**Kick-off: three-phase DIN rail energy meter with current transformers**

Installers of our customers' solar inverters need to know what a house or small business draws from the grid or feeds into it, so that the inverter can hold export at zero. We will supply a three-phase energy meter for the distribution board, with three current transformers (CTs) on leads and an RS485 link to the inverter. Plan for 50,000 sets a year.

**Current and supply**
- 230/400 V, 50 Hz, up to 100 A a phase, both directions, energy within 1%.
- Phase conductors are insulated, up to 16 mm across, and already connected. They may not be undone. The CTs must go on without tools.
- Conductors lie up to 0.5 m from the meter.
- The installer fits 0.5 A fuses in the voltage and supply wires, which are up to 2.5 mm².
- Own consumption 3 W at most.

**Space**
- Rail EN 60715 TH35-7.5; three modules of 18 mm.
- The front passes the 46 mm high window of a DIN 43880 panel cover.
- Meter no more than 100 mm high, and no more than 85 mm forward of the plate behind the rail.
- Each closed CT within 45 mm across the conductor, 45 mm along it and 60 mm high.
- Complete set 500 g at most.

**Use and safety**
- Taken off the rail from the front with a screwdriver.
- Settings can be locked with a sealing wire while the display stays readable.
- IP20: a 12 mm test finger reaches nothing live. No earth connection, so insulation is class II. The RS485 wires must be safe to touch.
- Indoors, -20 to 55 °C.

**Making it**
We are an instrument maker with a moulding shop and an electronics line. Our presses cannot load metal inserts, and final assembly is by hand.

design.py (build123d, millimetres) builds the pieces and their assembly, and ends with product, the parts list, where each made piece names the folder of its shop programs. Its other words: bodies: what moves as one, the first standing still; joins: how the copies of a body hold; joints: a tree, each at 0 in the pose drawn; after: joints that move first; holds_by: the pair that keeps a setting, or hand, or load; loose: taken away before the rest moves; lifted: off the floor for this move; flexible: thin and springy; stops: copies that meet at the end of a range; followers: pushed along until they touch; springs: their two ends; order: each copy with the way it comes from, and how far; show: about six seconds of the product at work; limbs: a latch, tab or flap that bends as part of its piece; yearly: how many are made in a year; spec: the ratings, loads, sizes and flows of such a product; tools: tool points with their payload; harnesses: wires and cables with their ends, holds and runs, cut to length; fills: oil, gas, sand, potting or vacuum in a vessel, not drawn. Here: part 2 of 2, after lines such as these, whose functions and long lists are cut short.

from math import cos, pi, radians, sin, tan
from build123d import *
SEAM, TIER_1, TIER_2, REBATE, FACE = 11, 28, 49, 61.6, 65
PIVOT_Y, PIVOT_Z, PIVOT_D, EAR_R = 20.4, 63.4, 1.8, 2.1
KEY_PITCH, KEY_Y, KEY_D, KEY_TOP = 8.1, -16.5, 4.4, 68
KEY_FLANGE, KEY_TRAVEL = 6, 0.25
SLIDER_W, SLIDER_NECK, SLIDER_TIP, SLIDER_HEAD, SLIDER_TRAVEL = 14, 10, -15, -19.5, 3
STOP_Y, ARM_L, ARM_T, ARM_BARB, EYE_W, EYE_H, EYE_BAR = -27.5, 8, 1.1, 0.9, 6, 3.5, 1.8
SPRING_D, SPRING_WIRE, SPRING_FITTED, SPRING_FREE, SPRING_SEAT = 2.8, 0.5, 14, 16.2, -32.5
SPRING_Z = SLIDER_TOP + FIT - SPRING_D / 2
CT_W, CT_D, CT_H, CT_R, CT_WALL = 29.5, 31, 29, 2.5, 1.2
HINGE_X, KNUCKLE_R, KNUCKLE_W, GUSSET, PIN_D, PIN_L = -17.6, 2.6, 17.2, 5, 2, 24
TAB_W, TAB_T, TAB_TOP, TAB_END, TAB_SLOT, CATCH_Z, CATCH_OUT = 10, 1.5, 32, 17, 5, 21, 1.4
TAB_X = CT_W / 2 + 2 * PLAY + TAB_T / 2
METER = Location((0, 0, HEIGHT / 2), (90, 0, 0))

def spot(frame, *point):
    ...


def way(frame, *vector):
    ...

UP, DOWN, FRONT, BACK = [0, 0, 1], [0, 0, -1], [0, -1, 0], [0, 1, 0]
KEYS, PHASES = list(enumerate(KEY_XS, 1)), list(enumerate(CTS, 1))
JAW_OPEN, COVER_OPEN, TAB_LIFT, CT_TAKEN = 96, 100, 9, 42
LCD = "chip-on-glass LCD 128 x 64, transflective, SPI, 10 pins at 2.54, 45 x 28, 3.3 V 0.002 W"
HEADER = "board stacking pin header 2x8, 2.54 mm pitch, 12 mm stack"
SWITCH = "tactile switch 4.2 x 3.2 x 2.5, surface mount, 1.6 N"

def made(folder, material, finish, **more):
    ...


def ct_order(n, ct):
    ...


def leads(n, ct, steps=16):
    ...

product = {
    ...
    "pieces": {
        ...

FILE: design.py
        "Supply board": made("supply_board", "FR4", "green plastic"),
        "Measuring board": made("measuring_board", "FR4", "green plastic"),
        "Display board": made("display_board", "FR4", "green plastic"),
        "Board spacer": made("board_spacer", "PC V0", "#d0d1cb plastic"),
        "Light guide": made("light_guide", "acrylic", "clear"),
        "Reflector": made("backlight_film", "PET", "white plastic"),
        "Diffuser": made("backlight_film", "PET", "frosted clear"),
        "LCD glass": {"bought": LCD, "material": "glass", "finish": "#c4e0fd plastic", "grams": 8},
        "LCD pins": {"bought": LCD, "material": "tinned bronze", "finish": "tin", "grams": 0.13},
        "Header bars": {"bought": HEADER, "material": "PBT-GF30 V0", "finish": "black plastic", "grams": 0.7},
        "Header pins": {"bought": HEADER, "material": "brass, gold flash", "finish": "gold", "grams": 1.2},
        "Header socket": {"bought": "pin header, female 2x8, 2.54 mm pitch, 8.5 mm high, surface mount", "finish": "black plastic", "grams": 1},
        "Switch body": {"bought": SWITCH, "material": "pa6", "finish": "black plastic", "grams": 0.08},
        "Switch button": {"bought": SWITCH, "material": "pom", "finish": "grey plastic", "grams": 0.01},
        "CT body": made("ct_body", "PA6 V0", "#17181a plastic"),
        "Saddle": made("saddle", "PA6 V0", "#17181a plastic"),
        "Jaw": made("jaw", "PA6 V0", "#17181a plastic"),
        "Jaw liner": made("jaw_liner", "PA6 V0", "#17181a plastic"),
        "Lower core": made("lower_core", "ceramic ferrite MnZn", "#3c3d40 plastic"),
        "Upper core": made("upper_core", "ceramic ferrite MnZn", "#3c3d40 plastic"),
        "Leaf spring": made("leaf_spring", "stainless spring steel 301", "stainless steel", flexible=True),
        "Bobbin half": made("bobbin_half", "PBT-GF30 V0", "#e8e4d8 plastic"),
        "Coil pin": {"bought": "knurled terminal pin 0.8 x 6, straight knurl 0.9 at one end, tinned", "material": "phosphor bronze", "finish": "tin", "grams": 0.03},
        "Winding": made("winding", "copper winding", "copper"),
        "Diode board": made("diode_board", "FR4", "green plastic"),
        "Hinge pin": {"bought": "knurled pin 2 x 24, straight knurl 2.25 at one end", "material": "stainless steel 304", "finish": "stainless steel", "grams": 0.6},
        "Hank tie": {"bought": "cable tie 2.5 x 100, nylon, 80 N", "material": "pa66", "finish": "black plastic", "grams": 0.3, "flexible": True},
    },
    "bodies": {
        "frame": ["Housing-1"],
        "cover": ["Clear cover-1"],
        "slider": ["Rail slider-1"],
        **{f"key {n}": [f"Key-{n}"] for n, x in KEYS},
        **{f"switch {n}": [f"Switch button-{n}"] for n, x in KEYS},
        **{f"CT {n}": [*[f"{piece}-{n}" for piece in ("CT body", "Lower core", "Winding", "Diode board", "Saddle", "Hinge pin")],
                       *[f"{piece}-{2 * n - k}" for piece in ("Bobbin half", "Coil pin") for k in (0, 1)]] for n, ct in PHASES},
        **{f"jaw {n}": [f"Jaw-{n}", f"Jaw liner-{n}", f"Upper core-{n}", f"Leaf spring-{n}"] for n, ct in PHASES},
    },
    "joins": [
        ["Housing-1", "Base-1", "snap"], ["Rail slider-1", "Base-1", "snap"], ["Clear cover-1", "Housing-1", "snap"],
        ["Window pane-1", "Housing-1", "glue"], ["Overlay-1", "Housing-1", "glue"], ["Overlay-1", "Window pane-1", "glue"], ["Key strip-1", "Housing-1", "glue"],
        ["Label-1", "Housing-1", "glue"],
        ["Header pins-1", "Supply board-1", "solder"], ["Header socket-1", "Measuring board-1", "solder"],
        ["Header pins-2", "Measuring board-1", "solder"], ["Header socket-2", "Display board-1", "solder"],
        ["LCD pins-1", "Display board-1", "solder"], ["Reflector-1", "Light guide-1", "glue"], ["Diffuser-1", "Light guide-1", "glue"],
        ["Reflector-1", "Display board-1", "glue"], ["LCD glass-1", "Diffuser-1", "glue"],  # rim tape
        *[[f"Switch body-{n}", "Display board-1", "solder"] for n, x in KEYS],
        *[[f"{a}-{n}", f"{b}-{n}", how] for n, ct in PHASES for a, b, how in (
            ("Lower core", "CT body", "glue"), ("Saddle", "CT body", "glue"),
            ("Jaw liner", "Jaw", "snap"), ("Jaw", "CT body", "snap"), ("Hinge pin", "CT body", "press"))],  # the jaw's snap is its latch, which opens by hand
        *[[f"Bobbin half-{2 * n - k}", f"Lower core-{n}", "glue"] for n, ct in PHASES for k in (0, 1)],
        *[[f"Coil pin-{2 * n - k}", other, how] for n, ct in PHASES for k in (0, 1)
          for other, how in ((f"Bobbin half-{2 * n - 1}", "press"), (f"Winding-{n}", "solder"), (f"Diode board-{n}", "solder"))],
    ],
    # Soft resin, drawn in under vacuum to z = 23, fills the bobbin's bore and seam and covers coil and board: solid insulation from core and window.
    "fills": [{"in": f"CT body-{n}", "of": "polyurethane potting", "litres": 0.006} for n, ct in PHASES],
    "joints": [
        {"name": "cover", "type": "hinge", "on": "frame", "moves": "cover", "at": spot(METER, 0, PIVOT_Y, PIVOT_Z), "axis": [-1, 0, 0],
         "range": [0, COVER_OPEN], "holds_by": ["Clear cover-1", "Housing-1"]},
        {"name": "slider", "type": "slide", "on": "frame", "moves": "slider", "at": spot(METER, 0, STOP_Y, SPRING_Z), "axis": DOWN,
         "range": [0, SLIDER_TRAVEL], "lifted": True},
        *[{"name": f"{part} {n}", "type": "slide", "on": "frame", "moves": f"{part} {n}", "at": spot(METER, x, KEY_Y, FACE), "axis": BACK,
           "range": [0, KEY_TRAVEL]} for n, x in KEYS for part in ("key", "switch")],
        *[{"name": f"CT {n}", "type": "slide", "on": "frame", "moves": f"CT {n}", "at": spot(ct, 0, 0, 0), "axis": way(ct, 0, -1, 0) if n == 2 else UP,
           "range": [0, CT_TAKEN], "loose": True} for n, ct in PHASES],
        *[{"name": f"jaw {n}", "type": "hinge", "on": f"CT {n}", "moves": f"jaw {n}", "at": spot(ct, HINGE_X, 0, CT_H), "axis": way(ct, 0, -1, 0),
           "range": [0, JAW_OPEN], "after": {f"CT {n}": CT_TAKEN, f"latch {n}": TAB_LIFT}, "holds_by": [f"Jaw-{n}", f"CT body-{n}"]} for n, ct in PHASES],
    ],
    "limbs": [{"name": f"latch {n}", "of": f"Jaw-{n}", "box": [[CT_W / 2, -TAB_W, TAB_END - 1], [TAB_X + TAB_T, TAB_W, CT_H]],
               "at": spot(ct, TAB_X, 0, CT_H), "axis": way(ct, 0, -1, 0), "range": [0, TAB_LIFT]} for n, ct in PHASES],  # the jaw's wall bends with the tab
    "stops": [
        *[{"joint": "cover", "at": at, "between": ["Clear cover-1", "Housing-1"]} for at in (0, COVER_OPEN)],
        *[{"joint": "slider", "at": at, "between": ["Rail slider-1", "Base-1"]} for at in (0, SLIDER_TRAVEL)],
        *[{"joint": f"key {n}", "at": 0, "between": [f"Key-{n}", "Key strip-1"]} for n, x in KEYS],
        *[{"joint": f"key {n}", "at": KEY_TRAVEL, "between": [f"Key-{n}", f"Switch button-{n}"]} for n, x in KEYS],  # the button has bottomed
        *[{"joint": f"switch {n}", "at": KEY_TRAVEL, "between": [f"Switch button-{n}", f"Switch body-{n}"]} for n, x in KEYS],
        *[{"joint": f"jaw {n}", "at": 0, "between": [f"Upper core-{n}", f"Lower core-{n}"]} for n, ct in PHASES],
        *[{"joint": f"jaw {n}", "at": JAW_OPEN, "between": [f"Jaw-{n}", f"CT body-{n}"]} for n, ct in PHASES],
    ],
    "followers": [{"joint": f"switch {n}", "between": [f"Switch button-{n}", f"Key-{n}"], "toward": -1} for n, x in KEYS],
    "springs": [{"copy": "Slider spring-1", "from": ["frame", spot(METER, 0, SPRING_SEAT, SPRING_Z)],
                 "to": ["slider", spot(METER, 0, SPRING_SEAT + SPRING_FITTED, SPRING_Z)]}],
    "harnesses": [leads(n, ct) for n, ct in PHASES],
    "order": [
        {"put": ["Housing-1"]},  # lies on its face until the case is shut
        {"group": "keys", "steps": [
            {"put": ["Key strip-1"]},
            {"put": [f"Key-{n}" for n, x in KEYS], "from": BACK, "travel": 10}]},
        {"put": ["@keys"], "from": BACK, "travel": 60},
        {"group": "foot", "steps": [
            {"put": ["Base-1"]},
            {"put": ["Slider spring-1"], "from": BACK, "travel": 10},
            {"put": ["Rail slider-1"], "path": [[0, 0, 7.5], [0, 10, 0]]}]},
        {"group": "supply", "steps": [
            {"put": ["Supply board-1"]},
            {"put": ["Header bars-1", "Header pins-1"], "from": FRONT, "travel": 10}]},
        {"group": "measuring", "steps": [
            {"put": ["Measuring board-1"]},
            {"put": ["Header socket-1"], "from": BACK, "travel": 10},
            {"put": ["Header bars-2", "Header pins-2"], "from": FRONT, "travel": 10}]},
        {"group": "display", "steps": [
            {"put": ["Display board-1"]},
            {"put": ["Header socket-2"], "from": BACK, "travel": 10},
            *[{"put": [f"Switch body-{n}", f"Switch button-{n}"], "from": FRONT, "travel": 10} for n, x in KEYS],
            *[{"put": copies, "from": FRONT, "travel": 15} for copies in (["Reflector-1"], ["Light guide-1"], ["Diffuser-1"], ["LCD glass-1", "LCD pins-1"])],
            {"put": ["Board spacer-1"], "from": BACK, "travel": 15}]},
        {"group": "chassis", "steps": [  # plugged together in the open, on the base's pillars
            {"put": ["@foot"]},
            *[{"put": [part], "from": FRONT, "travel": 35} for part in ("@supply", "@measuring", "@display")]]},
        {"put": ["@chassis"], "from": BACK, "travel": 60},
        {"put": ["Window pane-1"], "from": FRONT, "travel": 10},
        {"put": ["Overlay-1"], "from": FRONT, "travel": 10},
        {"put": ["Clear cover-1"], "from": FRONT, "travel": 15},
        {"put": ["Label-1"], "from": [-1, 0, 0], "travel": 10},
        *[step for n, ct in PHASES for step in ct_order(n, ct)],
    ],
    "show": [
        {"move": {f"CT {n}": CT_TAKEN for n, ct in PHASES}, "seconds": 0.6},
        {"move": {f"latch {n}": TAB_LIFT for n, ct in PHASES}, "seconds": 0.3},
        {"move": {f"jaw {n}": JAW_OPEN for n, ct in PHASES}, "seconds": 1},
        {"move": {f"jaw {n}": 0 for n, ct in PHASES}, "seconds": 1},
        {"move": {f"latch {n}": 0 for n, ct in PHASES}, "seconds": 0.3},
        {"move": {f"CT {n}": 0 for n, ct in PHASES}, "seconds": 0.6},
        {"light": True, "seconds": 0.6},
        {"move": {"cover": COVER_OPEN}, "seconds": 1},
        {"move": {"key 3": KEY_TRAVEL}, "seconds": 0.3},
        {"move": {"key 3": 0}, "seconds": 0.3},
        {"move": {"cover": 0}, "seconds": 1},
    ],
    # The amps flow in the cables through the CTs. The fault current is cleared by the fitter's 0.5 A gG fuses in the voltage and supply leads, not by the meter.
    "spec": {"mates": [["Base-1", "DIN foot"]], "swap": {"pull": FRONT, "grip": "Housing-1", "release": "slider", "live": False, "tools": True},
             "volts": 400, "amps": 120, "hz": 50, "ka": 6, "bil_kv": 4, "watts": 2, "watts_lost": 2, "cooling": "AN", "ip": 20, "grams": 350, "ambient": 55, "celsius": [-20, 55]},
}
